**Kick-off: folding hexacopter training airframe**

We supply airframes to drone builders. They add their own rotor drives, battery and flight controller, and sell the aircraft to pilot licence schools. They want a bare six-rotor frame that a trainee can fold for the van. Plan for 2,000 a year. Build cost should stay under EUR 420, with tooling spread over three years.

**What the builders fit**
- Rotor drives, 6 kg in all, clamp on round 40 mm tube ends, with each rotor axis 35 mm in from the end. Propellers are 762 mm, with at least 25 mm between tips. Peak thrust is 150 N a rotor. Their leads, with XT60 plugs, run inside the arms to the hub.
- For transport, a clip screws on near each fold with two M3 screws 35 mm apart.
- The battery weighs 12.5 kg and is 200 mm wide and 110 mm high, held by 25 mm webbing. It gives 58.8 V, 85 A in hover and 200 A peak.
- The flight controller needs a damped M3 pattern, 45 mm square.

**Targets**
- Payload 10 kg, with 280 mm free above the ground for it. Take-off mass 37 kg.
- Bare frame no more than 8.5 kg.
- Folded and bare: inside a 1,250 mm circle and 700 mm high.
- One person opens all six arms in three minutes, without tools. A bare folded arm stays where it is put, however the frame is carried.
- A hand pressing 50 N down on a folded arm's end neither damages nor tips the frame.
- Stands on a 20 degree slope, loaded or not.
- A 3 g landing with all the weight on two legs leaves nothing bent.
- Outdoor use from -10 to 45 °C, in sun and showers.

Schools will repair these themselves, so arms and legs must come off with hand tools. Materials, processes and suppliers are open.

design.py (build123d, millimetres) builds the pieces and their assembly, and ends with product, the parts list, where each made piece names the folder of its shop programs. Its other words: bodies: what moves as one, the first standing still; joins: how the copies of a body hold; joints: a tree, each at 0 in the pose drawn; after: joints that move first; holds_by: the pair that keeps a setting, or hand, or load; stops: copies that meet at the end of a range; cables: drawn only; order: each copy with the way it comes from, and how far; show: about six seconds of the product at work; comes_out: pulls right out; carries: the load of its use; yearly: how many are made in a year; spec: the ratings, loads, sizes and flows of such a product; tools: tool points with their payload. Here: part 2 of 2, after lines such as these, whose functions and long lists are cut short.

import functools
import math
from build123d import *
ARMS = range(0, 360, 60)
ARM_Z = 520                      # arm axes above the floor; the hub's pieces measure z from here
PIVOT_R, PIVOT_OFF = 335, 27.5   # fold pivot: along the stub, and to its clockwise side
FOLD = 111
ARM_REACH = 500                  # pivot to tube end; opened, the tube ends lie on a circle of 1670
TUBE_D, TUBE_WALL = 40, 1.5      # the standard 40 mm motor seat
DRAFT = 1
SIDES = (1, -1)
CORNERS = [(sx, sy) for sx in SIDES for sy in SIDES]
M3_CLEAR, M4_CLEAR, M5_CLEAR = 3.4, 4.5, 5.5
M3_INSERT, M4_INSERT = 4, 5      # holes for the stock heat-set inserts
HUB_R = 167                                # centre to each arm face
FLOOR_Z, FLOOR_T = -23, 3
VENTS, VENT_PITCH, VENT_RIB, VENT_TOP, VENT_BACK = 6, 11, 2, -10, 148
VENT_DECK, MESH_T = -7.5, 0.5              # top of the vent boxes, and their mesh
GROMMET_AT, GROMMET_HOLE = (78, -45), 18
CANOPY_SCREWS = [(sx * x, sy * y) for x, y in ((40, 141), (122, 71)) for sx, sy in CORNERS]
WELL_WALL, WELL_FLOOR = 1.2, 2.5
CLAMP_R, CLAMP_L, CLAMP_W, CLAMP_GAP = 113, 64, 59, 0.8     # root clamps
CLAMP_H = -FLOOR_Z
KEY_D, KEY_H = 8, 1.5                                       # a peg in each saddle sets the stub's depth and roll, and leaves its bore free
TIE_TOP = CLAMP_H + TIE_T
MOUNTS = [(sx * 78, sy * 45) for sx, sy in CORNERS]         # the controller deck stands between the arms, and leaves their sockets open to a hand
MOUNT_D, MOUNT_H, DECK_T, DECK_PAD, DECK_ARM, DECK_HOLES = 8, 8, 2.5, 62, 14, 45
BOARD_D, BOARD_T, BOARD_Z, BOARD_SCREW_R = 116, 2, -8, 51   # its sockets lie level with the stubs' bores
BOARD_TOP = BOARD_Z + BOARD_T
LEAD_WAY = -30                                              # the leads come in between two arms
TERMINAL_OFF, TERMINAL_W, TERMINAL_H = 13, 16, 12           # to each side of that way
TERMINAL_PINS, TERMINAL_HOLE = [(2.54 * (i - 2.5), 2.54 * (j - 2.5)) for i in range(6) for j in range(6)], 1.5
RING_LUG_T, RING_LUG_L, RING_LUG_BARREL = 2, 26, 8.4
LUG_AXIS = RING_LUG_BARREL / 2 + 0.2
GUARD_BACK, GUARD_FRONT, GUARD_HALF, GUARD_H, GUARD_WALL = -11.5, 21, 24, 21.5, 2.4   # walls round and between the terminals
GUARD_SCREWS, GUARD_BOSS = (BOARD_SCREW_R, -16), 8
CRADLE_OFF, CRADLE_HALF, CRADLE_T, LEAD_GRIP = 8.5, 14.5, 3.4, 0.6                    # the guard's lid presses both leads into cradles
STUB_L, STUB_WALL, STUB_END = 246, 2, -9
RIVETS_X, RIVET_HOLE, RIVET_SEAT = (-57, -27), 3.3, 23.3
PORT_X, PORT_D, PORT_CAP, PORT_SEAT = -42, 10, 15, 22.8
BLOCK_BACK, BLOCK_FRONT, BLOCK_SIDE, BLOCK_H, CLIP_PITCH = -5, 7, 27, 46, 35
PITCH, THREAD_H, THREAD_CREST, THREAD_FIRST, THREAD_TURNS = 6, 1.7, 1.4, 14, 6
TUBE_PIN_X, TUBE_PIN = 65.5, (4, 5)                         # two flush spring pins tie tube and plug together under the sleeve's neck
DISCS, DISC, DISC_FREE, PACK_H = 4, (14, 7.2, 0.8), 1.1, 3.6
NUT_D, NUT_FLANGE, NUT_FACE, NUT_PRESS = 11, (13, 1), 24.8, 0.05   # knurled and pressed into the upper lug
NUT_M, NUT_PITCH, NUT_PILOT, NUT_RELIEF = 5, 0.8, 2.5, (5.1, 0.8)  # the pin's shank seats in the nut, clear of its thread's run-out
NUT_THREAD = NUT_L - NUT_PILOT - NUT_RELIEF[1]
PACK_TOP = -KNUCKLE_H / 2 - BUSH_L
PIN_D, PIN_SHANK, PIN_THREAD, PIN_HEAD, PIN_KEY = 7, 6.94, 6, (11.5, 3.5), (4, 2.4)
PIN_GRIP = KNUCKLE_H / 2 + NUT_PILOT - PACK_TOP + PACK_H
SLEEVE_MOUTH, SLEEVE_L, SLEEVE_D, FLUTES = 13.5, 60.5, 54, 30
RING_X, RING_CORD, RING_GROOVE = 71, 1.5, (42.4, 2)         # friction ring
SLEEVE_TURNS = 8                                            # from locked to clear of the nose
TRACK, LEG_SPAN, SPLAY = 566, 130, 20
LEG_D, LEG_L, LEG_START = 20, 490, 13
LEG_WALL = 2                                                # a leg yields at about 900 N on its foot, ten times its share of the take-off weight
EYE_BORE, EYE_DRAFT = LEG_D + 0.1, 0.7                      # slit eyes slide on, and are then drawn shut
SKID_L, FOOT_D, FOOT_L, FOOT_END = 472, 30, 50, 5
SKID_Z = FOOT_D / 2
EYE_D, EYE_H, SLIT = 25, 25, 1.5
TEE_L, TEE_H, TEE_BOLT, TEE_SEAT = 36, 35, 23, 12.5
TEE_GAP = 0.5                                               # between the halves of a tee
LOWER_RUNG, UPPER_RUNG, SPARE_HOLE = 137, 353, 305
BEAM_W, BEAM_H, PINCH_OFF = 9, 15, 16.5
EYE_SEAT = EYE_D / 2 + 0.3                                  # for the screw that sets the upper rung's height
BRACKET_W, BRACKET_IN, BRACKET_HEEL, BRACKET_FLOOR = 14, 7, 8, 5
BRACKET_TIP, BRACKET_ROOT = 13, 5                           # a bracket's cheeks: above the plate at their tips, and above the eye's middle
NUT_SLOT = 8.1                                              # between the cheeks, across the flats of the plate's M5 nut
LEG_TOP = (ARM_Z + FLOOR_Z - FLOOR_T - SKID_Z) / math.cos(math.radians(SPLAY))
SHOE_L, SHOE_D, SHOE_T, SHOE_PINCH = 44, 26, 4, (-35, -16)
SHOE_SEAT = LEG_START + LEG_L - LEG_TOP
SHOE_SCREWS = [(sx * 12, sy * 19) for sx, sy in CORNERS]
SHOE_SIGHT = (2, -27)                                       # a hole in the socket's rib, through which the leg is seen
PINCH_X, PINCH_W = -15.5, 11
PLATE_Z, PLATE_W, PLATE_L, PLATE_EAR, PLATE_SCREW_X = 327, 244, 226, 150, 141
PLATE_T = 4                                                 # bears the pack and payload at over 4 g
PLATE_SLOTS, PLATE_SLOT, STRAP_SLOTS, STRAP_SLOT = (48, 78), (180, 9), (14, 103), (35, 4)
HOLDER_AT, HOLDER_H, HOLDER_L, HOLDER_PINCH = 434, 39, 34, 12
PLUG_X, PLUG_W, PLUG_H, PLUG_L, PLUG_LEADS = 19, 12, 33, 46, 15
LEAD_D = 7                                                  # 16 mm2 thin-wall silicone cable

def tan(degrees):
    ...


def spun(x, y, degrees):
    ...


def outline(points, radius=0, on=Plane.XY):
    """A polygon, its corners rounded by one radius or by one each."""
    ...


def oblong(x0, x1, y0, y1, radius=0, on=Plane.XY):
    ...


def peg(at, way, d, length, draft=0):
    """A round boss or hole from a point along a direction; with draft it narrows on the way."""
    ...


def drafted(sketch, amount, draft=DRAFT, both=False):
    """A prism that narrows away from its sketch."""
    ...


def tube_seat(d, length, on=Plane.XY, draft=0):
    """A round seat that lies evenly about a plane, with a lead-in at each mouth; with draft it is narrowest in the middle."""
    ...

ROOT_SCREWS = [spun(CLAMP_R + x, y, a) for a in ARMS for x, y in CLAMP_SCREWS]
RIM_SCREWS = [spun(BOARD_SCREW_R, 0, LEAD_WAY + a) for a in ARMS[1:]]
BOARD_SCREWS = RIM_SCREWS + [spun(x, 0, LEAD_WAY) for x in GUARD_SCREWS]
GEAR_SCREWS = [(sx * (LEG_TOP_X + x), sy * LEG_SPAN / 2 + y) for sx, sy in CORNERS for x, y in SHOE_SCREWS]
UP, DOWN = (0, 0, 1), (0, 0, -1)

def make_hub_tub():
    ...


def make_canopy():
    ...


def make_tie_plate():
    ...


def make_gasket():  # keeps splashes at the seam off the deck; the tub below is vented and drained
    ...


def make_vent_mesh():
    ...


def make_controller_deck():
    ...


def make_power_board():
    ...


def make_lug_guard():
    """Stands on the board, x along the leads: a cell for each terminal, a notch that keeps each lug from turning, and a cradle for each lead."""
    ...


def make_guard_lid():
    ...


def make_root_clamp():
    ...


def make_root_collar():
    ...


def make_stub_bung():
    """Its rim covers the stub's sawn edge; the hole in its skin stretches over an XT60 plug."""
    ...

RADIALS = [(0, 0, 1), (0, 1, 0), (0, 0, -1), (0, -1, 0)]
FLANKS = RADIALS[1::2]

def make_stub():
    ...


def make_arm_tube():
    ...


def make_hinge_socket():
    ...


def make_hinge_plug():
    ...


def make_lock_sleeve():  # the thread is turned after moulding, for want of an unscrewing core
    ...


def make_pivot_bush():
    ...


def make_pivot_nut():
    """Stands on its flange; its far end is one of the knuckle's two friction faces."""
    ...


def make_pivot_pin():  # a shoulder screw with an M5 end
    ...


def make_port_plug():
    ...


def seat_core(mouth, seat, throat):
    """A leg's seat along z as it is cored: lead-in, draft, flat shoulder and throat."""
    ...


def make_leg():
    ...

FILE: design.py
def make_skid():
    with BuildPart() as skid:
        add(peg((0, -SKID_L / 2, 0), (0, 1, 0), LEG_D, SKID_L))
        add(peg((0, -SKID_L / 2, 0), (0, 1, 0), LEG_D - 2 * LEG_WALL, SKID_L), mode=Mode.SUBTRACT)
        add([peg((-LEG_D, s * LEG_SPAN / 2, 0), (1, 0, 0), 3.2, 2 * LEG_D) for s in SIDES], mode=Mode.SUBTRACT)
    return skid.part


def make_foot():
    r, bore = FOOT_D / 2, LEG_D / 2 - 0.45
    rings = [p for z in (12, 27) for p in ((r, z - 0.9), (r - 1, z - 0.5), (r - 1, z + 0.5), (r, z + 0.9))]
    with BuildPart() as foot:
        profile = outline([(0, 0), (r - 3.5, 0), (r - 0.8, 2), (r, 6), *rings, (r - 0.2, 31), (r - 2.6, FOOT_L), (bore + 0.8, FOOT_L), (bore, FOOT_L - 1), (bore, FOOT_END), (0, FOOT_END)], on=Plane.XZ)
        revolve(profile, Axis.Z)
    return foot.part


def tee_bores(reach=0):
    """The seats of skid and leg; the leg stands on a shoulder."""
    with BuildPart() as bores:
        add(peg((0, -TEE_L / 2 - reach, 0), (0, 1, 0), LEG_D, TEE_L + 2 * reach))
        add([peg((0, 0, LEG_START), UP, LEG_D, TEE_H + reach), peg((0, 0, 0), UP, LEG_D - 2 * LEG_WALL, TEE_H)])
    return bores.part


def make_skid_tee():
    """One of two like halves, which two bolts draw together on both tubes."""
    with BuildPart() as tee:
        add([peg((0, -TEE_L, 0), (0, 1, 0), EYE_D + 0.5, 2 * TEE_L), peg((0, 0, 0), UP, EYE_D, 2 * TEE_H)])
        extrude(oblong(-TEE_L / 2, TEE_L / 2, -EYE_D, TEE_H, on=Plane.YZ.offset(TEE_GAP / 2)), EYE_D, taper=DRAFT, mode=Mode.INTERSECT)
        for z in (0, TEE_BOLT):
            add(peg((9, 0, z), (1, 0, 0), 9, TEE_SEAT - 9, 10))
            add([peg((TEE_SEAT, 0, z), (1, 0, 0), 7.6, 1, -10), peg((0, 0, z), (1, 0, 0), M3_CLEAR, EYE_D)], mode=Mode.SUBTRACT)
        add(tee_bores(1), mode=Mode.SUBTRACT)
    return tee.part


RUNG_CELLS = [(-40, -14.3), (-12.7, 12.7), (14.3, 40)]
RUNG_EYES = [Plane((0, s * LEG_SPAN / 2, 0)) for s in SIDES]
RUNG_PINCH_HOLES = [(BEAM_W / 2, s * (LEG_SPAN / 2 - PINCH_OFF), 0) for s in SIDES]


def lower_rung_moulding():
    y = LEG_SPAN / 2
    with BuildPart() as rung:
        extrude(oblong(-BEAM_W / 2, BEAM_W / 2, -y, y), BEAM_H / 2, both=True, taper=0.7)
        add([peg((0, s * y, 0), (0, 0, t), EYE_D + 0.4, EYE_H / 2, DRAFT) for s, t in CORNERS])
        for y0, y1 in RUNG_CELLS:
            extrude(oblong(2 - BEAM_W / 2, BEAM_W / 2 - 2, y0, y1), EYE_H, both=True, taper=-0.7, mode=Mode.SUBTRACT)
        for s in SIDES:  # each eye is slit into the end cell, and a screw draws it shut
            extrude(oblong(-SLIT / 2, SLIT / 2, s * 38, s * y), EYE_H, both=True, taper=-0.7, mode=Mode.SUBTRACT)
        add([tube_seat(EYE_BORE, EYE_H, eye, EYE_DRAFT) for eye in RUNG_EYES], mode=Mode.SUBTRACT)
    return rung.part


def make_lower_rung():
    with BuildPart() as rung:
        add(lower_rung_moulding())
        add([peg(at, (-1, 0, 0), 3.2, BEAM_W) for at in RUNG_PINCH_HOLES], mode=Mode.SUBTRACT)
    return rung.part


def level_to_leg(x, z):
    """A level offset from the upper rung's centre, outward and up, in the leg's x and z."""
    return spun(x, z, -SPLAY)


TRAY_DROP = PLATE_Z - SKID_Z - UPPER_RUNG * math.cos(math.radians(SPLAY))
TRAY_REACH = PLATE_SCREW_X - TRACK / 2 + UPPER_RUNG * math.sin(math.radians(SPLAY))
LEVEL = Plane((0, 0, 0), x_dir=(level_to_leg(1, 0)[0], 0, level_to_leg(1, 0)[1]), z_dir=(level_to_leg(0, 1)[0], 0, level_to_leg(0, 1)[1]))   # seen from the leg
TRAY_SEAT = Plane(LEVEL.from_local_coords((TRAY_REACH, 0, TRAY_DROP)), LEVEL.x_dir, LEVEL.z_dir)


def bracket_channel():
    """The room between a bracket's cheeks, where the plate's nut lies on its floor; it is open along the leg."""
    deepest = level_to_leg(TRAY_REACH + M5_CLEAR, TRAY_DROP + BRACKET_FLOOR)[1]
    with BuildPart() as channel:
        extrude(oblong(-2 * EYE_D, -EYE_D / 2 - 0.6, -NUT_SLOT / 2, NUT_SLOT / 2, on=Plane.XY.offset(deepest)), EYE_H, taper=-0.7)
        split(bisect_by=TRAY_SEAT.offset(BRACKET_FLOOR))
    return channel.part


def upper_rung_moulding():
    """The lower rung, with a channel bracket on each eye from which the battery plate hangs."""
    tip, root = TRAY_REACH - BRACKET_IN, -LEG_D / 2 - 0.5
    corners = [(tip, TRAY_DROP + BRACKET_TIP), (tip, TRAY_DROP), (TRAY_REACH + BRACKET_HEEL, TRAY_DROP)]
    with BuildPart() as bracket:
        extrude(outline([(root, BRACKET_ROOT), *(level_to_leg(*p) for p in corners), (root, 1 - EYE_H / 2)], on=Plane.XZ), BRACKET_W, both=True)
        extrude(oblong(2 * tip, 0, -BRACKET_W / 2, BRACKET_W / 2), EYE_H, both=True, taper=0.7, mode=Mode.INTERSECT)
        extrude(oblong(LEG_D / 2 - 1, EYE_SEAT, -3.5, 3.5), EYE_H / 2 - 1, both=True, taper=0.6)
        add([bracket_channel(), peg((0, 0, -EYE_H), UP, EYE_D - 2, 2 * EYE_H)], mode=Mode.SUBTRACT)
    with BuildPart() as rung:
        add(lower_rung_moulding())
        add([bracket.part.moved(eye.location) for eye in RUNG_EYES])
    return rung.part


def make_upper_rung():
    with BuildPart() as rung:
        add(upper_rung_moulding())
        add([peg(at, (-1, 0, 0), 3.2, BEAM_W) for at in RUNG_PINCH_HOLES], mode=Mode.SUBTRACT)
        for eye in RUNG_EYES:
            add([peg(eye.origin, (1, 0, 0), 3.2, EYE_D), peg(eye.origin + TRAY_SEAT.origin, TRAY_SEAT.z_dir, M5_CLEAR, BRACKET_FLOOR + 1)], mode=Mode.SUBTRACT)
    return rung.part


def make_battery_plate():
    x, y, leg = PLATE_W / 2, PLATE_L / 2, LEG_SPAN / 2
    quarter = [(x, leg - 19), (x + 9, leg - 9), (PLATE_EAR, leg - 7), (PLATE_EAR, leg + 7), (x + 9, leg + 9), (x, leg + 19), (x, y - 12), (x - 12, y)]
    half = quarter + [(-u, v) for u, v in reversed(quarter)]
    with BuildPart() as plate:
        extrude(outline(half + [(-u, -v) for u, v in half], 4), PLATE_T)
        with BuildSketch():
            with Locations(*[(s * u, 0) for u in PLATE_SLOTS for s in SIDES]):
                SlotOverall(*PLATE_SLOT, rotation=90)
            with Locations(*[(sx * u, sy * 46) for u in STRAP_SLOTS for sx, sy in CORNERS]):
                SlotOverall(*STRAP_SLOT, rotation=90)
            with GridLocations(2 * PLATE_SCREW_X, LEG_SPAN, 2, 2):
                Circle(M5_CLEAR / 2)
            with GridLocations(20, 164, 2, 2):
                Circle(3)
        extrude(amount=PLATE_T, mode=Mode.SUBTRACT)
    return plate.part


def shoe_notch(reach=30):
    """The gap between the leg socket's two pinch lugs."""
    low, high = SHOE_PINCH
    points = [(-SHOE_D / 2 - 0.3, low + 5.5), (-SHOE_D / 2 - 0.3, high - 5.5), (PINCH_X - 2.5, high - 4.2), (PINCH_X - 4.6, high - 1.5), (-reach, high - 1), (-reach, low + 1), (PINCH_X - 4.6, low + 1.5), (PINCH_X - 2.5, low + 4.2)]
    return Solid.extrude(outline(points, on=Plane.XZ.offset(-8)).face(), (0, -16, 0))


def leg_socket_moulding():
    above, seat = Plane.XY.offset(12), SHOE_SEAT
    with BuildPart() as flange:
        extrude(oblong(-19, 16.5, -25, 25, 6, above), -30, taper=DRAFT)
        split(bisect_by=LEVEL.offset(-SHOE_T))
    with BuildPart() as socket:
        add(flange.part)
        add(peg((0, 0, 12), DOWN, SHOE_D + 0.6, SHOE_L + 12, 0.6))
        extrude(oblong(PINCH_X - 4.8, -8, -PINCH_W / 2 - 0.3, PINCH_W / 2 + 0.3, on=above), SHOE_PINCH[0] - 4.5 - 12, taper=0.6)
        chamfer(socket.edges().filter_by(Axis.Y).group_by(Axis.Z)[0].sort_by(Axis.X)[0], 2.8)
        extrude(oblong(11, SHOE_D / 2 + 2.2, -2, 2, on=above), -SHOE_L - 6, taper=0.6)
        loft([oblong(-1.3, 1.3, -23.5, 23.5, on=Plane.XY.offset(-2)), oblong(-1, 1, -12, 12, on=Plane.XY.offset(-24))], ruled=True)
        split(bisect_by=LEVEL, keep=Keep.BOTTOM)
        add([seat_core(-SHOE_L, seat, 10), shoe_notch()], mode=Mode.SUBTRACT)
        extrude(oblong(PINCH_X - 2.2, -LEG_D / 2 - 1.5, 2.4 - PINCH_W / 2, PINCH_W / 2 - 2.4, 1, Plane.XY.offset(seat + 1.5)), 16, taper=-DRAFT, mode=Mode.SUBTRACT)
        extrude(oblong(PINCH_X - 8, 0, -SLIT / 2 - 0.2, SLIT / 2 + 0.2, on=Plane.XY.offset(-SHOE_L)), SHOE_L + seat - 1, taper=0.6, mode=Mode.SUBTRACT)
    return socket.part


def make_leg_socket():
    with BuildPart() as socket:
        add(leg_socket_moulding())
        add([peg((0, 0, SHOE_SEAT), DOWN, EYE_BORE, SHOE_L), peg((0, 0, SHOE_SIGHT[1]), (1, 0, 0), SHOE_SIGHT[0], SHOE_D)], mode=Mode.SUBTRACT)
        add([peg((PINCH_X, -PINCH_W, z), (0, 1, 0), 3.2, 2 * PINCH_W) for z in SHOE_PINCH], mode=Mode.SUBTRACT)
        add([peg(LEVEL.from_local_coords((x, y, 0)), -LEVEL.z_dir, M4_CLEAR, SHOE_T + 1) for x, y in SHOE_SCREWS], mode=Mode.SUBTRACT)
    return socket.part


def holder_tunnel(reach=HOLDER_L):
    """The connector's seat, along y; it widens toward both mouths."""
    return drafted(oblong(PLUG_X - PLUG_W / 2 - 0.1, PLUG_X + PLUG_W / 2 + 0.1, -PLUG_H / 2 - 0.1, PLUG_H / 2 + 0.1, 3, Plane.XZ), reach, -0.6, both=True)


def connector_holder_moulding():
    outer = PLUG_X + PLUG_W / 2 + 2.6
    with BuildPart() as holder:
        add([peg((0, 0, 0), (0, 0, s), EYE_D + 0.6, HOLDER_H / 2, 0.7) for s in SIDES])
        extrude(oblong(LEG_D / 2, outer, -HOLDER_L / 2, HOLDER_L / 2, 1.5), HOLDER_H / 2, both=True, taper=0.7)
        half = BEAM_W / 2 + HOLDER_PINCH * tan(0.7)
        extrude(oblong(PINCH_X - 4.2, -8, -half, half), HOLDER_PINCH + 5, both=True, taper=0.7)
        add([holder_tunnel(), tube_seat(EYE_BORE, HOLDER_H, draft=EYE_DRAFT)], mode=Mode.SUBTRACT)
        for y in (-HOLDER_L / 4, 0, HOLDER_L / 4):
            extrude(oblong(outer - 0.6, outer + 1, y - 0.6, y + 0.6), HOLDER_H, both=True, taper=-0.7, mode=Mode.SUBTRACT)
        extrude(oblong(PINCH_X - 8, 0, -SLIT / 2, SLIT / 2), HOLDER_H, both=True, taper=-0.7, mode=Mode.SUBTRACT)
    return holder.part


def make_connector_holder():
    with BuildPart() as holder:
        add(connector_holder_moulding())
        add([peg((PINCH_X, -BEAM_W, s * HOLDER_PINCH), (0, 1, 0), 3.2, 2 * BEAM_W) for s in SIDES], mode=Mode.SUBTRACT)
        add([peg((PLUG_X, s * 9, 0), DOWN, M3_CLEAR, HOLDER_H) for s in SIDES], mode=Mode.SUBTRACT)
    return holder.part


# ================================================================ bought parts
def make_battery_connector():
    """A panel plug with two 7 mm pins in a shroud; it is screwed from below, into its own brass nuts."""
    front = -HOLDER_L / 2 - 1
    with BuildPart() as plug:
        extrude(oblong(-PLUG_W / 2, PLUG_W / 2, -PLUG_H / 2, PLUG_H / 2, 3, Plane.XZ.offset(-front)), -PLUG_L)
        extrude(oblong(1.2 - PLUG_W / 2, PLUG_W / 2 - 1.2, 1.5 - PLUG_H / 2, PLUG_H / 2 - 1.5, 2, Plane.XZ.offset(-front)), -6, mode=Mode.SUBTRACT)
        add([peg((0, front + 1, s * PLUG_LEADS / 2), (0, 1, 0), 7, 6) for s in SIDES])
        add([peg((0, s * 9, -PLUG_H / 2), UP, 3, 5) for s in SIDES], mode=Mode.SUBTRACT)
    return plug.part


def make_power_terminal():  # the corners of its square pins bite into the plated holes
    with BuildPart() as terminal:
        extrude(oblong(-TERMINAL_W / 2, TERMINAL_W / 2, -TERMINAL_W / 2, TERMINAL_W / 2, 1), TERMINAL_H)
        with BuildSketch():
            with Locations(*TERMINAL_PINS):
                Rectangle(1.12, 1.12)
        extrude(amount=-3.5)
        add(peg((0, 0, TERMINAL_H), DOWN, 6, TERMINAL_H - 2), mode=Mode.SUBTRACT)
    return terminal.part


def make_ring_lug():
    barrel = RING_LUG_BARREL / 2
    with BuildPart() as lug:
        with BuildSketch():
            Circle(6)
            Rectangle(RING_LUG_L / 2 + 2, 1.6 * barrel, align=(Align.MIN, Align.CENTER))
            Circle(3.2, mode=Mode.SUBTRACT)
        extrude(amount=RING_LUG_T)
        add(peg((RING_LUG_L, 0, LUG_AXIS), (-1, 0, 0), RING_LUG_BARREL, RING_LUG_L / 2 + 1))
    return lug.part


def screw(d, length, button=False):
    head, high, key = {(3, False): (5.5, 3, 2.5), (4, False): (7, 4, 3), (5, False): (8.5, 5, 4), (3, True): (5.7, 1.65, 2), (6, True): (10.5, 3.3, 4)}[d, button]
    with BuildPart() as part:
        with BuildSketch(Plane.XZ):
            with BuildLine():
                crown = (0.7 * key, high) if button else (head / 2 - 0.3, high)
                rim = (head / 2, 0.15 * high) if button else (head / 2, high - 0.3)
                Polyline(crown, (0, high), (0, -length), (d / 2, -length), (d / 2, 0), (head / 2, 0), rim)
                RadiusArc(crown, rim, 0.6 * head if button else 0.35)
            make_face()
        revolve(axis=Axis.Z)
        with BuildSketch(Plane.XY.offset(high)):
            RegularPolygon(key / 2, 6, major_radius=False)
        extrude(amount=-0.6 * high, mode=Mode.SUBTRACT)
    return part.part


def ring(bore, outside, z0, z1):
    with BuildPart() as part:
        revolve(oblong(bore / 2, outside / 2, z0, z1, on=Plane.XZ), Axis.Z)
    return part.part


def make_disc_spring():
    """Drawn at its free height, standing on its outer rim."""
    outside, bore, t = DISC
    with BuildPart() as spring:
        revolve(outline([(bore / 2, DISC_FREE - t), (outside / 2, 0), (outside / 2, t), (bore / 2, DISC_FREE)], on=Plane.XZ), Axis.Z)
    return spring.part


def make_tube_pin():
    """Drawn closed, as it sits in its hole."""
    d, length = TUBE_PIN
    with BuildPart() as pin:
        revolve(outline([(0.3 * d, 0), (d / 2 - 0.3, 0), (d / 2, -0.4), (d / 2, 0.4 - length), (d / 2 - 0.3, -length), (0.3 * d, -length)], on=Plane.XZ), Axis.Z)
    return pin.part


def make_lock_nut(d=3):
    flats, body, collar, high = {3: (5.5, 2.4, 5.2, 4), 5: (8, 4.7, 7.5, 6.2)}[d]
    with BuildPart() as nut:
        with BuildSketch():
            RegularPolygon(flats / 2, 6, major_radius=False)
        extrude(amount=body)
        add(peg((0, 0, body), UP, collar, high - body, 14))
        add(peg((0, 0, 0), UP, d, high), mode=Mode.SUBTRACT)
    return nut.part


def make_rivet():
    """A blind rivet as set."""
    grip = RIVET_SEAT - TUBE_D / 2 + STUB_WALL + 0.15
    with BuildPart() as rivet:
        revolve(outline([(1, 0.8), (2.2, 0.7), (3.2, 0.2), (3.2, 0), (1.6, 0), (1.6, -grip), (2.3, -grip), (2.3, -grip - 1.2), (1.6, -grip - 2), (1, -grip - 2)], on=Plane.XZ), Axis.Z)
    return rivet.part


def make_friction_ring():
    with BuildPart() as part:
        Torus((TUBE_D + RING_CORD) / 2, RING_CORD / 2)
    return part.part


def make_grommet():
    bore, groove, lip = LEAD_D + 0.1, GROMMET_HOLE / 2, GROMMET_HOLE / 2 + 2.5
    with BuildPart() as grommet:
        revolve(outline([(bore, 2), (lip - 1, 2), (lip, 0), (groove, 0), (groove, -FLOOR_T), (lip, -FLOOR_T), (lip - 1, -FLOOR_T - 2), (bore, -FLOOR_T - 2)], on=Plane.XZ), Axis.Z)
    return grommet.part


def make_deck_mount():
    """A rubber bobbin with an M3 stud below and an M3 thread above."""
    with BuildPart() as mount:
        add([peg((0, 0, 0), UP, MOUNT_D, MOUNT_H), peg((0, 0, 0), DOWN, 3, 8)])
        add(peg((0, 0, MOUNT_H), DOWN, 3, 4.5), mode=Mode.SUBTRACT)
    return mount.part


# ================================================================ places
def aim(at, way):
    """Stands a part at a point with its z along a direction."""
    return Plane(at, z_dir=way).location


HUB = Pos(0, 0, ARM_Z)
HINGES = [Rot(0, 0, a) * Pos(PIVOT_R, 0, ARM_Z) for a in ARMS]
PIVOTS = [h * Pos(0, -PIVOT_OFF, 0) for h in HINGES]
OUTERS = [p * Rot(0, 0, -FOLD) * Pos(0, PIVOT_OFF, 0) for p in PIVOTS]
GEARS = [Rot(0, 0, a) * Pos(TRACK / 2, 0, SKID_Z) * Rot(0, -SPLAY, 0) for a in (0, 180)]
LEGS = [g * Pos(0, -s * LEG_SPAN / 2, 0) for g in GEARS for s in SIDES]
SHOES = [leg * Pos(0, 0, LEG_TOP) for leg in LEGS]
TRAYS = [leg * Pos(0, 0, UPPER_RUNG) for leg in LEGS]
HOLDER = LEGS[0] * Pos(0, 0, HOLDER_AT)
FLIP = Rot(180, 0, 0)
OUT, IN, FORE, AFT = (1, 0, 0), (-1, 0, 0), (0, -1, 0), (0, 1, 0)
TEE_BOLTS = [leg * aim((0, 0, z), OUT) for leg in LEGS for z in (0, TEE_BOLT)]
RUNG_PINCHES = [g * aim((0, -s * (LEG_SPAN / 2 - PINCH_OFF), z), OUT) for g in GEARS for z in (LOWER_RUNG, UPPER_RUNG) for s in SIDES]
RUNG_PINCHES += [HOLDER * aim((PINCH_X, 0, s * HOLDER_PINCH), FORE) for s in SIDES]
SHOE_PINCHES = [(shoe * aim((PINCH_X, 0, z), way), PINCH_W / 2 + 0.3 - (9 - z) * tan(0.6)) for shoe, way in zip(SHOES, (FORE, AFT, FORE, AFT)) for z in SHOE_PINCH]
LEAD_HOLES = [Vector(GROMMET_AT) + Vector(spun(0, s * LEAD_D / 2, LEAD_WAY)) for s in SIDES]
GUARD = HUB * Pos(0, 0, BOARD_TOP) * Rot(0, 0, LEAD_WAY)
LEAD_SEATS = [GUARD * Pos(0, s * TERMINAL_OFF, TERMINAL_H) for s in SIDES]
PLATE_SEATS = [tray * TRAY_SEAT.location for tray in TRAYS]

if __name__ == "__main__":
    clamp, collar, stub, socket, plug, tube, sleeve = make_root_clamp(), make_root_collar(), make_stub(), make_hinge_socket(), make_hinge_plug(), make_arm_tube(), make_lock_sleeve()
    pivot_nut, pivot_bush, pin, port_plug, rivet, o_ring = make_pivot_nut(), make_pivot_bush(), make_pivot_pin(), make_port_plug(), make_rivet(), make_friction_ring()
    leg, skid, foot, tee, lower_rung, upper_rung = make_leg(), make_skid(), make_foot(), make_skid_tee(), make_lower_rung(), make_upper_rung()
    leg_socket, mesh, mount, lock_nut, plate_nut = make_leg_socket(), make_vent_mesh(), make_deck_mount(), make_lock_nut(), make_lock_nut(5)
    m3_insert, m4_insert = ring(3, M3_INSERT, -5, 0), ring(4, M4_INSERT, -8, 0)

    bung, disc_spring, tube_pin = make_stub_bung(), make_disc_spring(), make_tube_pin()
    root_screw, gear_screw, plate_screw, canopy_screw = screw(4, 55), screw(4, 12), screw(5, 16), screw(3, 10)
    m3x6, m3x14, m3x16, m3x30 = (screw(3, length, True) for length in (6, 14, 16, 30))
    assembly = Compound(children=[
        HUB * make_hub_tub(),  # Hub tub-1
        HUB * make_canopy(),  # Canopy-1
        HUB * Pos(0, 0, CLAMP_H) * make_tie_plate(),  # Tie plate-1
        HUB * Pos(0, 0, TIE_TOP) * make_gasket(),  # Gasket-1
        *[HUB * Pos(0, -s * (VENT_BACK + 6), VENT_DECK) * mesh for s in SIDES],  # Vent mesh
        HUB * Pos(0, 0, BOARD_Z) * make_power_board(),  # Power board-1
        HUB * Pos(*GROMMET_AT, FLOOR_Z) * make_grommet(),  # Grommet-1
        HUB * Pos(0, 0, TIE_TOP + MOUNT_H) * make_controller_deck(),  # Controller deck-1
        *[HUB * Pos(x, y, TIE_TOP) * mount for x, y in MOUNTS],  # Deck mount
        *[HUB * Pos(x, y, CLAMP_H) * FLIP * lock_nut for x, y in MOUNTS],  # Mount nut
        *[HUB * Pos(x, y, TIE_TOP + MOUNT_H + DECK_T) * m3x6 for x, y in MOUNTS],  # Deck screw
        *[HUB * Pos(x, y, FLOOR_Z) * m4_insert for x, y in ROOT_SCREWS],  # Root insert
        *[HUB * Pos(x, y, TIE_TOP) * root_screw for x, y in ROOT_SCREWS],  # Root screw
        *[HUB * Pos(x, y, CLAMP_H) * m3_insert for x, y in CANOPY_SCREWS],  # Post insert
        *[HUB * Pos(x, y, TIE_TOP + WELL_FLOOR) * canopy_screw for x, y in CANOPY_SCREWS],  # Canopy screw
        *[HUB * Pos(x, y, BOARD_Z) * m3_insert for x, y in BOARD_SCREWS],  # Board insert
        *[HUB * Pos(x, y, BOARD_TOP) * m3x6 for x, y in RIM_SCREWS],  # Board screw
        *[seat * Pos(0, 0, -TERMINAL_H) * make_power_terminal() for seat in LEAD_SEATS],  # Power terminal
        GUARD * make_lug_guard(),  # Lug guard-1
        GUARD * Pos(0, 0, GUARD_H) * make_guard_lid(),  # Guard lid-1
        *[GUARD * Pos(x, 0, GUARD_H + DECK_T) * m3x30 for x in GUARD_SCREWS],  # Guard screw
        *[seat * make_ring_lug() for seat in LEAD_SEATS],  # Ring lug
        *[seat * Pos(0, 0, RING_LUG_T) * ring(6.4, 12, 0, 0.5) for seat in LEAD_SEATS],  # Terminal washer
        *[seat * Pos(0, 0, RING_LUG_T + 0.5) * screw(6, 10, True) for seat in LEAD_SEATS],  # Terminal screw
        *[HUB * Pos(x, y, FLOOR_Z - FLOOR_T) * FLIP * m4_insert for x, y in GEAR_SCREWS],  # Gear insert
        *[HUB * Pos(x, y, FLOOR_Z - FLOOR_T - SHOE_T) * FLIP * gear_screw for x, y in GEAR_SCREWS],  # Gear screw
        *[h * Pos(CLAMP_R - PIVOT_R, 0, 0) * side * clamp for side in (FLIP, Location()) for h in HINGES],  # Root clamp
        *[h * Pos(HUB_R - PIVOT_R, 0, 0) * collar for h in HINGES],  # Root collar
        *[h * stub for h in HINGES],  # Stub
        *[h * Pos(STUB_END - STUB_L, 0, 0) * bung for h in HINGES],  # Stub bung
        *[h * socket for h in HINGES],  # Hinge socket
        *[h * aim(Vector(x, 0, 0) + Vector(way) * RIVET_SEAT, way) * rivet for h in HINGES for way in RADIALS for x in RIVETS_X],  # Rivet
        *[h * aim((PORT_X, 0, s * PORT_SEAT), (0, 0, s)) * port_plug for h in HINGES for s in SIDES],  # Port plug
        *[h * aim((1, BLOCK_SIDE - 0.2, s * CLIP_PITCH / 2), AFT) * m3_insert for h in HINGES for s in SIDES],  # Clip insert
        *[p * Pos(0, 0, NUT_FACE) * FLIP * pivot_nut for p in PIVOTS],  # Pivot nut
        *[p * Pos(0, 0, PACK_TOP) * Rot(0, 0, 30) * pivot_bush for p in PIVOTS],  # Pivot bush
        *[p * Pos(0, 0, PACK_TOP - PACK_H) * FLIP * pin for p in PIVOTS],  # Pivot pin
        *[p * Pos(0, 0, PACK_TOP - PACK_H / 2 - s * DISC_FREE) * side * disc_spring for p in PIVOTS for s in SIDES for side in (FLIP, Location())],  # Disc spring
        *[o * plug for o in OUTERS],  # Hinge plug
        *[o * tube for o in OUTERS],  # Arm tube
        *[o * aim(Vector(TUBE_PIN_X, 0, 0) + Vector(way) * (TUBE_D / 2 - 0.15), way) * tube_pin for o in OUTERS for way in FLANKS],  # Tube pin
        *[o * sleeve for o in OUTERS],  # Lock sleeve
        *[o * aim((RING_X, 0, 0), OUT) * o_ring for o in OUTERS],  # Friction ring
        *[shoe * leg_socket for shoe in SHOES],  # Leg socket
        *[place * Pos(0, 0, half) * m3x16 for place, half in SHOE_PINCHES],  # Socket screw
        *[place * Pos(0, 0, -half) * FLIP * lock_nut for place, half in SHOE_PINCHES],  # Socket nut
        *[place * leg for place in LEGS],  # Leg
        *[place * Rot(0, 0, turn) * tee for turn in (180, 0) for place in LEGS],  # Skid tee
        *[place * Pos(0, 0, TEE_SEAT) * m3x30 for place in TEE_BOLTS],  # Tee bolt
        *[place * Pos(0, 0, -TEE_SEAT) * FLIP * lock_nut for place in TEE_BOLTS],  # Tee nut
        *[g * skid for g in GEARS],  # Skid
        *[g * aim((0, -s * (SKID_L / 2 + FOOT_END), 0), (0, s, 0)) * foot for g in GEARS for s in SIDES],  # Foot
        *[g * Pos(0, 0, LOWER_RUNG) * lower_rung for g in GEARS],  # Lower rung
        *[place * Pos(0, 0, BEAM_W / 2) * m3x14 for place in RUNG_PINCHES],  # Pinch screw
        *[place * Pos(0, 0, -BEAM_W / 2) * FLIP * lock_nut for place in RUNG_PINCHES],  # Pinch nut
        *[g * Pos(0, 0, UPPER_RUNG) * upper_rung for g in GEARS],  # Upper rung
        *[tray * aim((EYE_SEAT, 0, 0), OUT) * m3x6 for tray in TRAYS],  # Rung screw
        Pos(0, 0, PLATE_Z - PLATE_T) * make_battery_plate(),  # Battery plate-1
        *[seat * Pos(0, 0, BRACKET_FLOOR - 0.02) * plate_nut for seat in PLATE_SEATS],  # Plate nut
        *[seat * Pos(0, 0, -PLATE_T) * FLIP * plate_screw for seat in PLATE_SEATS],  # Plate screw
        HOLDER * make_connector_holder(),  # Connector holder-1
        HOLDER * Pos(PLUG_X, 0, 0) * make_battery_connector(),  # Battery connector-1
        *[HOLDER * aim((PLUG_X, s * 9, -HOLDER_H / 2), DOWN) * m3x6 for s in SIDES],  # Connector screw
    ])


# ================================================================ product
def copies(name, count, first=1):
    return [f"{name}-{k}" for k in range(first, first + count)]


def share(name, count, k):
    """The k-th set of a piece that comes in sets."""
    return copies(name, count, (k - 1) * count + 1)


def point(place, *at):
    return [round(v, 3) for v in (place * Pos(*at)).position]


def way(place, *direction):
    return [round(v, 5) for v in (place * Pos(*direction)).position - place.position]


def put(names, direction=UP, travel=120):
    return {"put": [names] if isinstance(names, str) else names, "from": list(direction), "travel": travel}


def made(name, material, finish, **more):
    return {name: {"folder": name.lower().replace(" ", "_"), "material": material, "finish": finish, **more}}


def bought(what, *names, **more):
    return {name: {"bought": what, **more} for name in names}


def m3_thread(male, start, end):
    return {"male": male, "d": 3, "pitch": 0.5, "from": list(start), "to": list(end)}


SIX = range(1, 7)
SLEEVE_RUN = 360 * SLEEVE_TURNS
PATCH = " with nylon locking patch"   # DIN 267-28, on every screw that has no lock nut
NYLON, BLACK, ANODISED, CARBON, DARK_STEEL = "PA6-GF30", "#3b3c3e plastic", "#3a3b3d anodised aluminium", "#46474a plastic", "blackened steel"
TOP_INSERTS = copies("Root insert", len(ROOT_SCREWS)) + copies("Post insert", len(CANOPY_SCREWS)) + copies("Board insert", len(BOARD_SCREWS))


def stub_steps(k):
    h = HINGES[k - 1]
    return [put(f"Hinge socket-{k}"), put(f"Pivot nut-{k}"), put(share("Clip insert", 2, k), way(h, *AFT)),
            put(f"Stub-{k}", way(h, *IN)),
            *[put(share("Rivet", 2, 4 * (k - 1) + n + 1), way(h, *radial), 40) for n, radial in enumerate(RADIALS)],
            put(f"Port plug-{2 * k - 1}", UP, 30), put(f"Port plug-{2 * k}", DOWN, 30), put(f"Root collar-{k}", way(h, *IN), 140), put(f"Stub bung-{k}", way(h, *IN), 30)]


def outer_steps(k):
    outer = OUTERS[k - 1]
    along = way(outer, *OUT)
    return [put(f"Hinge plug-{k}"), put(f"Arm tube-{k}", along), *[put(pin, way(outer, *flank), 20) for pin, flank in zip(share("Tube pin", 2, k), FLANKS)],
            {"group": f"sleeve {k}", "steps": [put(f"Lock sleeve-{k}"), put(f"Friction ring-{k}", along, 20)]},
            {"put": [f"@sleeve {k}"], "path": [way(outer, PITCH * SLEEVE_TURNS, 0, 0), way(outer, ARM_REACH, 0, 0)], "lead": PITCH, "at": point(outer, SLEEVE_MOUTH, 0, 0)}]


def pivot_steps(k):
    """Springs and bush are threaded on the pin, which stands on its head; nothing lies loose in the fork."""
    return [put(f"Pivot pin-{k}"), *[put(part, UP, 70) for part in (*share("Disc spring", DISCS, k), f"Pivot bush-{k}")]]


def gear_steps(k):
    g = GEARS[k - 1]
    up, out, inward, fore, aft = (way(g, *d) for d in (UP, OUT, IN, FORE, AFT))
    ends = list(zip((2 * k - 1, 2 * k), (fore, aft), (aft, fore)))
    steps = [put(share("Skid tee", 2, k)), put(f"Skid-{k}", out, 40), put(share("Leg", 2, k), out, 40), put(share("Skid tee", 2, k + 2), out, 40),
             put(share("Tee bolt", 4, k), out), put(share("Tee nut", 4, k), inward), *[put(f"Foot-{n}", near) for n, near, _ in ends],
             put(f"Lower rung-{k}", up, 400), put(f"Upper rung-{k}", up, 200), put(share("Rung screw", 2, k), out, 40),
             put(share("Pinch screw", 4, k), out), put(share("Pinch nut", 4, k), inward), put(share("Plate nut", 2, k), up, 30)]
    if k == 1:
        steps += [put("Connector holder-1", up), put(copies("Pinch screw", 2, 9), fore), put(copies("Pinch nut", 2, 9), aft, 30)]
    return steps + [step for n, near, far in ends for step in (put(f"Leg socket-{n}", up, 60), put(share("Socket screw", 2, n), near, 40), put(share("Socket nut", 2, n), far, 40))]


def lead(k, finish):
    """One battery lead: from the connector's solder cup, through the grommet and the guard's cradle, to the ring lug that is crimped on it."""
    s, (x, y, _), seat = SIDES[k], LEAD_HOLES[k], LEAD_SEATS[k]
    bow = 7.5 * k
    return {"d": LEAD_D, "finish": finish, "through": [
        ["frame", point(HOLDER, PLUG_X, PLUG_L - HOLDER_L / 2 - 1, s * PLUG_LEADS / 2), list(AFT)],
        ["frame", point(HOLDER, 10, 43 + bow, 22 - bow / 2), way(HOLDER, -0.5, 0, 0.86)],
        ["frame", [112, -27 + bow, 467 - bow / 2], [-0.75, -0.35, 0.5]],
        ["frame", [x, y, ARM_Z + FLOOR_Z - 6], list(UP)],
        ["frame", [x, y, ARM_Z + FLOOR_Z + 2], list(UP)],
        ["frame", point(GUARD, GUARD_SCREWS[0] + 3, s * CRADLE_OFF, GUARD_H + LEAD_GRIP - LEAD_D / 2), way(GUARD, *IN)],
        ["frame", point(seat, RING_LUG_L, 0, LUG_AXIS), way(seat, *IN)]]}


product = {
    "name": "Folding hexacopter training airframe",
    "yearly": 2000,
    "pieces": {
        **made("Hub tub", NYLON, BLACK), **made("Canopy", "ASA", "#f0283c plastic"), **made("Tie plate", "phenolic laminate", CARBON),
        **made("Gasket", "foam", "dark grey rubber"), **made("Vent mesh", "fabric", "black fabric"), **made("Power board", "FR4", "green plastic"),
        **made("Controller deck", "phenolic laminate", CARBON), **made("Root clamp", NYLON, BLACK), **made("Root collar", "rubber EPDM", BLACK),
        **made("Lug guard", "PA6-GF30 V0", BLACK), **made("Guard lid", "phenolic laminate", CARBON), **made("Stub bung", "rubber EPDM", BLACK),
        **made("Stub", "aluminium 6061-T6", ANODISED), **made("Hinge socket", NYLON, BLACK), **made("Port plug", "rubber EPDM", BLACK),
        **made("Pivot nut", "brass C360", "brass", threads=[{"male": False, "d": NUT_M, "pitch": NUT_PITCH, "from": [0, 0, 0], "to": [0, 0, NUT_THREAD]}]),
        **made("Pivot bush", "brass C360", "brass"),
        **made("Pivot pin", "stainless steel 304", "stainless steel", threads=[{"male": True, "d": NUT_M, "pitch": NUT_PITCH, "from": [0, 0, -PIN_GRIP - NUT_PITCH], "to": [0, 0, -PIN_GRIP - PIN_THREAD]}]),
        **made("Hinge plug", NYLON, BLACK), **made("Arm tube", "phenolic laminate", CARBON), **made("Lock sleeve", NYLON, BLACK),
        **made("Leg socket", NYLON, BLACK), **made("Leg", "aluminium 6061-T6", ANODISED), **made("Skid", "aluminium 6061-T6", ANODISED),
        **made("Skid tee", NYLON, BLACK), **made("Foot", "rubber EPDM", "#303133 rubber"), **made("Lower rung", NYLON, BLACK), **made("Upper rung", NYLON, BLACK),
        **made("Battery plate", "aluminium 7075-T6", ANODISED), **made("Connector holder", NYLON, BLACK),
        **bought("anti-spark battery connector 60 V 200 A, two 7 mm pins", "Battery connector", finish="#e6dc14 plastic", material="PA6", grams=38,
                 threads=[m3_thread(False, (0, s * 9, -PLUG_H / 2), (0, s * 9, 5 - PLUG_H / 2)) for s in SIDES]),
        **bought("press-fit power terminal M6, 16 x 16, 250 A", "Power terminal", finish="zinc steel", material="brass C360",
                 threads=[{"male": False, "d": 6, "pitch": 1, "from": [0, 0, TERMINAL_H], "to": [0, 0, 2]}]),
        **bought("tinned copper ring lug 16 mm2, M6", "Ring lug", finish="zinc steel", material="copper"),
        **bought("DIN137 M6", "Terminal washer"), **bought("ISO7380 M6x10" + PATCH, "Terminal screw"),
        **bought("rubber grommet 14 x 18 x 3", "Grommet", finish="black rubber", material="rubber"),
        **bought("anti-vibration mount 8 x 8, stud M3 x 8, nut M3", "Deck mount", finish="black rubber", material="rubber", grams=1.5,
                 threads=[m3_thread(True, (0, 0, 0), (0, 0, -8)), m3_thread(False, (0, 0, MOUNT_H), (0, 0, MOUNT_H - 4.5))]),
        **bought("blind rivet ISO 15977 3.2 x 10", "Rivet", finish=ANODISED, material="aluminium 5052-H32", set=True),
        **bought("ORING 40x1.5", "Friction ring", material="rubber NBR"), **bought("spring pin ISO 8752 4 x 5", "Tube pin", material="stainless steel 420", finish="stainless steel"),
        **bought("disc spring DIN 2093 A14, 14 x 7.2 x 0.8", "Disc spring", material="stainless spring steel 301", finish="stainless steel", flexible=True),
        **bought("INSERT M4x8", "Root insert", "Gear insert"),
        **bought("INSERT M3x5", "Post insert", "Board insert", "Clip insert"),
        **bought("ISO10511 M3", "Mount nut", "Socket nut", "Tee nut", "Pinch nut", finish=DARK_STEEL), **bought("ISO7040 M5", "Plate nut", finish=DARK_STEEL),
        **bought("ISO4762 M4x55" + PATCH, "Root screw"), **bought("ISO4762 M4x12" + PATCH, "Gear screw", finish=DARK_STEEL),
        **bought("ISO4762 M3x10" + PATCH, "Canopy screw", finish=DARK_STEEL), **bought("ISO7380 M3x30" + PATCH, "Guard screw"),
        **bought("ISO7380 M3x6" + PATCH, "Deck screw", "Board screw", "Connector screw", "Rung screw", finish=DARK_STEEL),
        **bought("ISO4762 M5x16", "Plate screw", finish=DARK_STEEL), **bought("ISO7380 M3x14", "Pinch screw", finish=DARK_STEEL),
        **bought("ISO7380 M3x16", "Socket screw", finish=DARK_STEEL), **bought("ISO7380 M3x30", "Tee bolt", finish=DARK_STEEL),
    },
    "bodies": {
        "frame": ["Hub tub-1"],
        **{f"arm {k}": [f"Hinge plug-{k}", f"Arm tube-{k}", *share("Tube pin", 2, k)] for k in SIX},
        **{f"sleeve {k}": [f"Lock sleeve-{k}", f"Friction ring-{k}"] for k in SIX},
    },
    "joins": [
        # All inserts are melted in, so that the nylon fills their knurls
        *[[insert, "Hub tub-1", "press"] for insert in TOP_INSERTS + copies("Gear insert", len(GEAR_SCREWS))],
        # Nylon faces are abraded and primed before they are glued
        *[[mesh, "Hub tub-1", "glue"] for mesh in copies("Vent mesh", 2)],
        *[[terminal, "Power board-1", "press"] for terminal in copies("Power terminal", 2)],
        ["Gasket-1", "Tie plate-1", "glue"], ["Grommet-1", "Hub tub-1", "snap"], ["Connector holder-1", "Leg-1", "clamp"],
        *[join for k in SIX for join in (
            [f"Root collar-{k}", f"Stub-{k}", "press"], [f"Stub bung-{k}", f"Stub-{k}", "press"],
            *[[pin, f"Hinge plug-{k}", "press"] for pin in share("Tube pin", 2, k)],
            [f"Hinge socket-{k}", f"Stub-{k}", "glue"], [f"Hinge plug-{k}", f"Arm tube-{k}", "glue"],
            *[[rivet, f"Stub-{k}", "stake"] for rivet in share("Rivet", 8, k)],   # set by their own mandrels
            *[[part, f"Stub-{k}", "snap"] for part in share("Port plug", 2, k)],
            *[[part, f"Hinge socket-{k}", "press"] for part in (f"Pivot nut-{k}", *share("Clip insert", 2, k))])],
        *[join for n, side in ((1, 1), (2, 1), (3, 2), (4, 2)) for join in (
            *[[part, f"Leg-{n}", "clamp"] for part in (f"Leg socket-{n}", f"Lower rung-{side}", f"Upper rung-{side}")],
            *[[f"Skid tee-{half}", f"Leg-{n}", "clamp"] for half in (n, n + 4)],
            [f"Foot-{n}", f"Skid-{side}", "press"])],
    ],
    # A folded tube lies across its neighbour's nose, so the arms are opened together, with their sleeves run back.
    # A heel on the knuckle stops the folded arm 11 mm short of that nose. The pivot's friction holds a bare arm (0.4 N m) in any attitude;
    # the clips that hold an arm with its motor belong to the propulsion kit, and go on the block's two inserts.
    "joints": [joint for k in SIX for joint in (
        {"name": f"fold {k}", "type": "hinge", "on": "frame", "moves": f"arm {k}", "at": point(PIVOTS[k - 1], 0, 0, 0), "axis": list(UP), "range": [0, FOLD],
         "after": {f"lock {k}": SLEEVE_RUN, f"lock {k % 6 + 1}": SLEEVE_RUN, f"fold {k % 6 + 1}": 60}, "holds_by": [f"Hinge plug-{k}", f"Pivot bush-{k}"]},
        {"name": f"lock {k}", "type": "screw", "on": f"arm {k}", "moves": f"sleeve {k}", "at": point(OUTERS[k - 1], SLEEVE_MOUTH, 0, 0), "axis": way(OUTERS[k - 1], *OUT),
         "pitch": PITCH, "range": [0, SLEEVE_RUN], "comes_out": True, "holds_by": [f"Friction ring-{k}", f"Arm tube-{k}"]})],
    "stops": [stop for k in SIX for stop in (
        {"joint": f"fold {k}", "at": 0, "between": [f"Hinge plug-{k}", f"Hinge socket-{k}"]},
        {"joint": f"fold {k}", "at": FOLD, "between": [f"Hinge plug-{k}", f"Hinge socket-{k}"]},
        {"joint": f"lock {k}", "at": 0, "between": [f"Lock sleeve-{k}", f"Hinge plug-{k}"]})],
    # One rail: 14 cells, 58.8 V, 200 A peak, from the battery connector by two 16 mm2 leads to the power board's M6 terminals, under their guard.
    # About 85 A flow in hover. This rail has no fuse, since a blown one would drop the craft: the pack, which is not supplied, must bring its own protection.
    # The board feeds six XT60 sockets, each in line with its stub (33 A each at that peak, for the propulsion kit's controllers),
    # and an XT30 for the flight electronics behind a 5 A ceramic fuse that breaks 1500 A.
    # The propulsion kit and the flight controller are not fitted, so no lead runs through the arms or to the voltage header; unplugging the battery is the stop.
    "cables": [lead(0, "#c41a22 plastic"), lead(1, "#1c1c1e plastic")],
    "order": [
        put("Hub tub-1"), put(TOP_INSERTS), put(copies("Gear insert", len(GEAR_SCREWS)), DOWN), put(copies("Vent mesh", 2)), put("Grommet-1"),
        *[step for k in (1, 2) for step in ({"group": f"gear {k}", "steps": gear_steps(k)}, put(f"@gear {k}", DOWN))],
        put(copies("Gear screw", len(GEAR_SCREWS)), DOWN, 20),
        {"group": "board", "steps": [put("Power board-1"), put(copies("Power terminal", 2))]}, put("@board"), put(copies("Board screw", len(RIM_SCREWS))), put("Lug guard-1"),
        # The connector comes with its leads and lugs on, and goes into its holder mouth first
        put("Battery connector-1", AFT, 50), put(copies("Connector screw", 2), way(HOLDER, *DOWN), 20),
        put(copies("Ring lug", 2)), put(copies("Terminal washer", 2)), put(copies("Terminal screw", 2)), put("Guard lid-1"), put(copies("Guard screw", 2)),
        put(copies("Root clamp", 6)),
        *[step for k in SIX for step in ({"group": f"stub {k}", "steps": stub_steps(k)},
                                         {"put": [f"@stub {k}"], "path": [[0, 0, KEY_H + 0.05], way(HINGES[k - 1], 120, 0, 0)]})],
        put(copies("Root clamp", 6, 7)),
        {"group": "tie plate", "steps": [put("Tie plate-1"), put("Gasket-1"), put(copies("Deck mount", 4)), put(copies("Mount nut", 4), DOWN)]},
        put("@tie plate"), put(copies("Root screw", len(ROOT_SCREWS))), put("Controller deck-1"), put(copies("Deck screw", 4)),
        put("Battery plate-1", DOWN, 340), put(copies("Plate screw", 4), DOWN, 40),
        *[step for k in SIX for step in ({"group": f"outer arm {k}", "steps": outer_steps(k)},
                                         {"put": [f"@outer arm {k}"], "path": [way(HINGES[k - 1], 0, -25, 0), [0, 0, 120]]},
                                         {"group": f"pivot {k}", "steps": pivot_steps(k)}, put(f"@pivot {k}", DOWN, 70))],
        put("Canopy-1"), put(copies("Canopy screw", 8)),
    ],
    "show": [
        {"move": {f"lock {k}": SLEEVE_RUN for k in SIX}, "seconds": 1.2},
        {"move": {f"fold {k}": FOLD for k in SIX}, "seconds": 2.8},
        {"move": {f"lock {k}": 0 for k in SIX}, "seconds": 2},
    ],
    "tools": [{"on": "Battery plate-1", "at": [0, 0, PLATE_Z], "payload_kg": 10}],
    "carries": [{"on": ["Battery plate-1"], "newtons": 225}],   # a 14-cell pack of 12.5 kg, and the payload
    "spec": {"grams": 7300, "volts": 58.8,
             "loads": [{"on": "Arm tube-1", "newtons": 50, "way": list(DOWN), "at": point(OUTERS[0], ARM_REACH - 5, 0, TUBE_D / 2)}]},   # a hand on a folded arm; a little more tips the frame
}
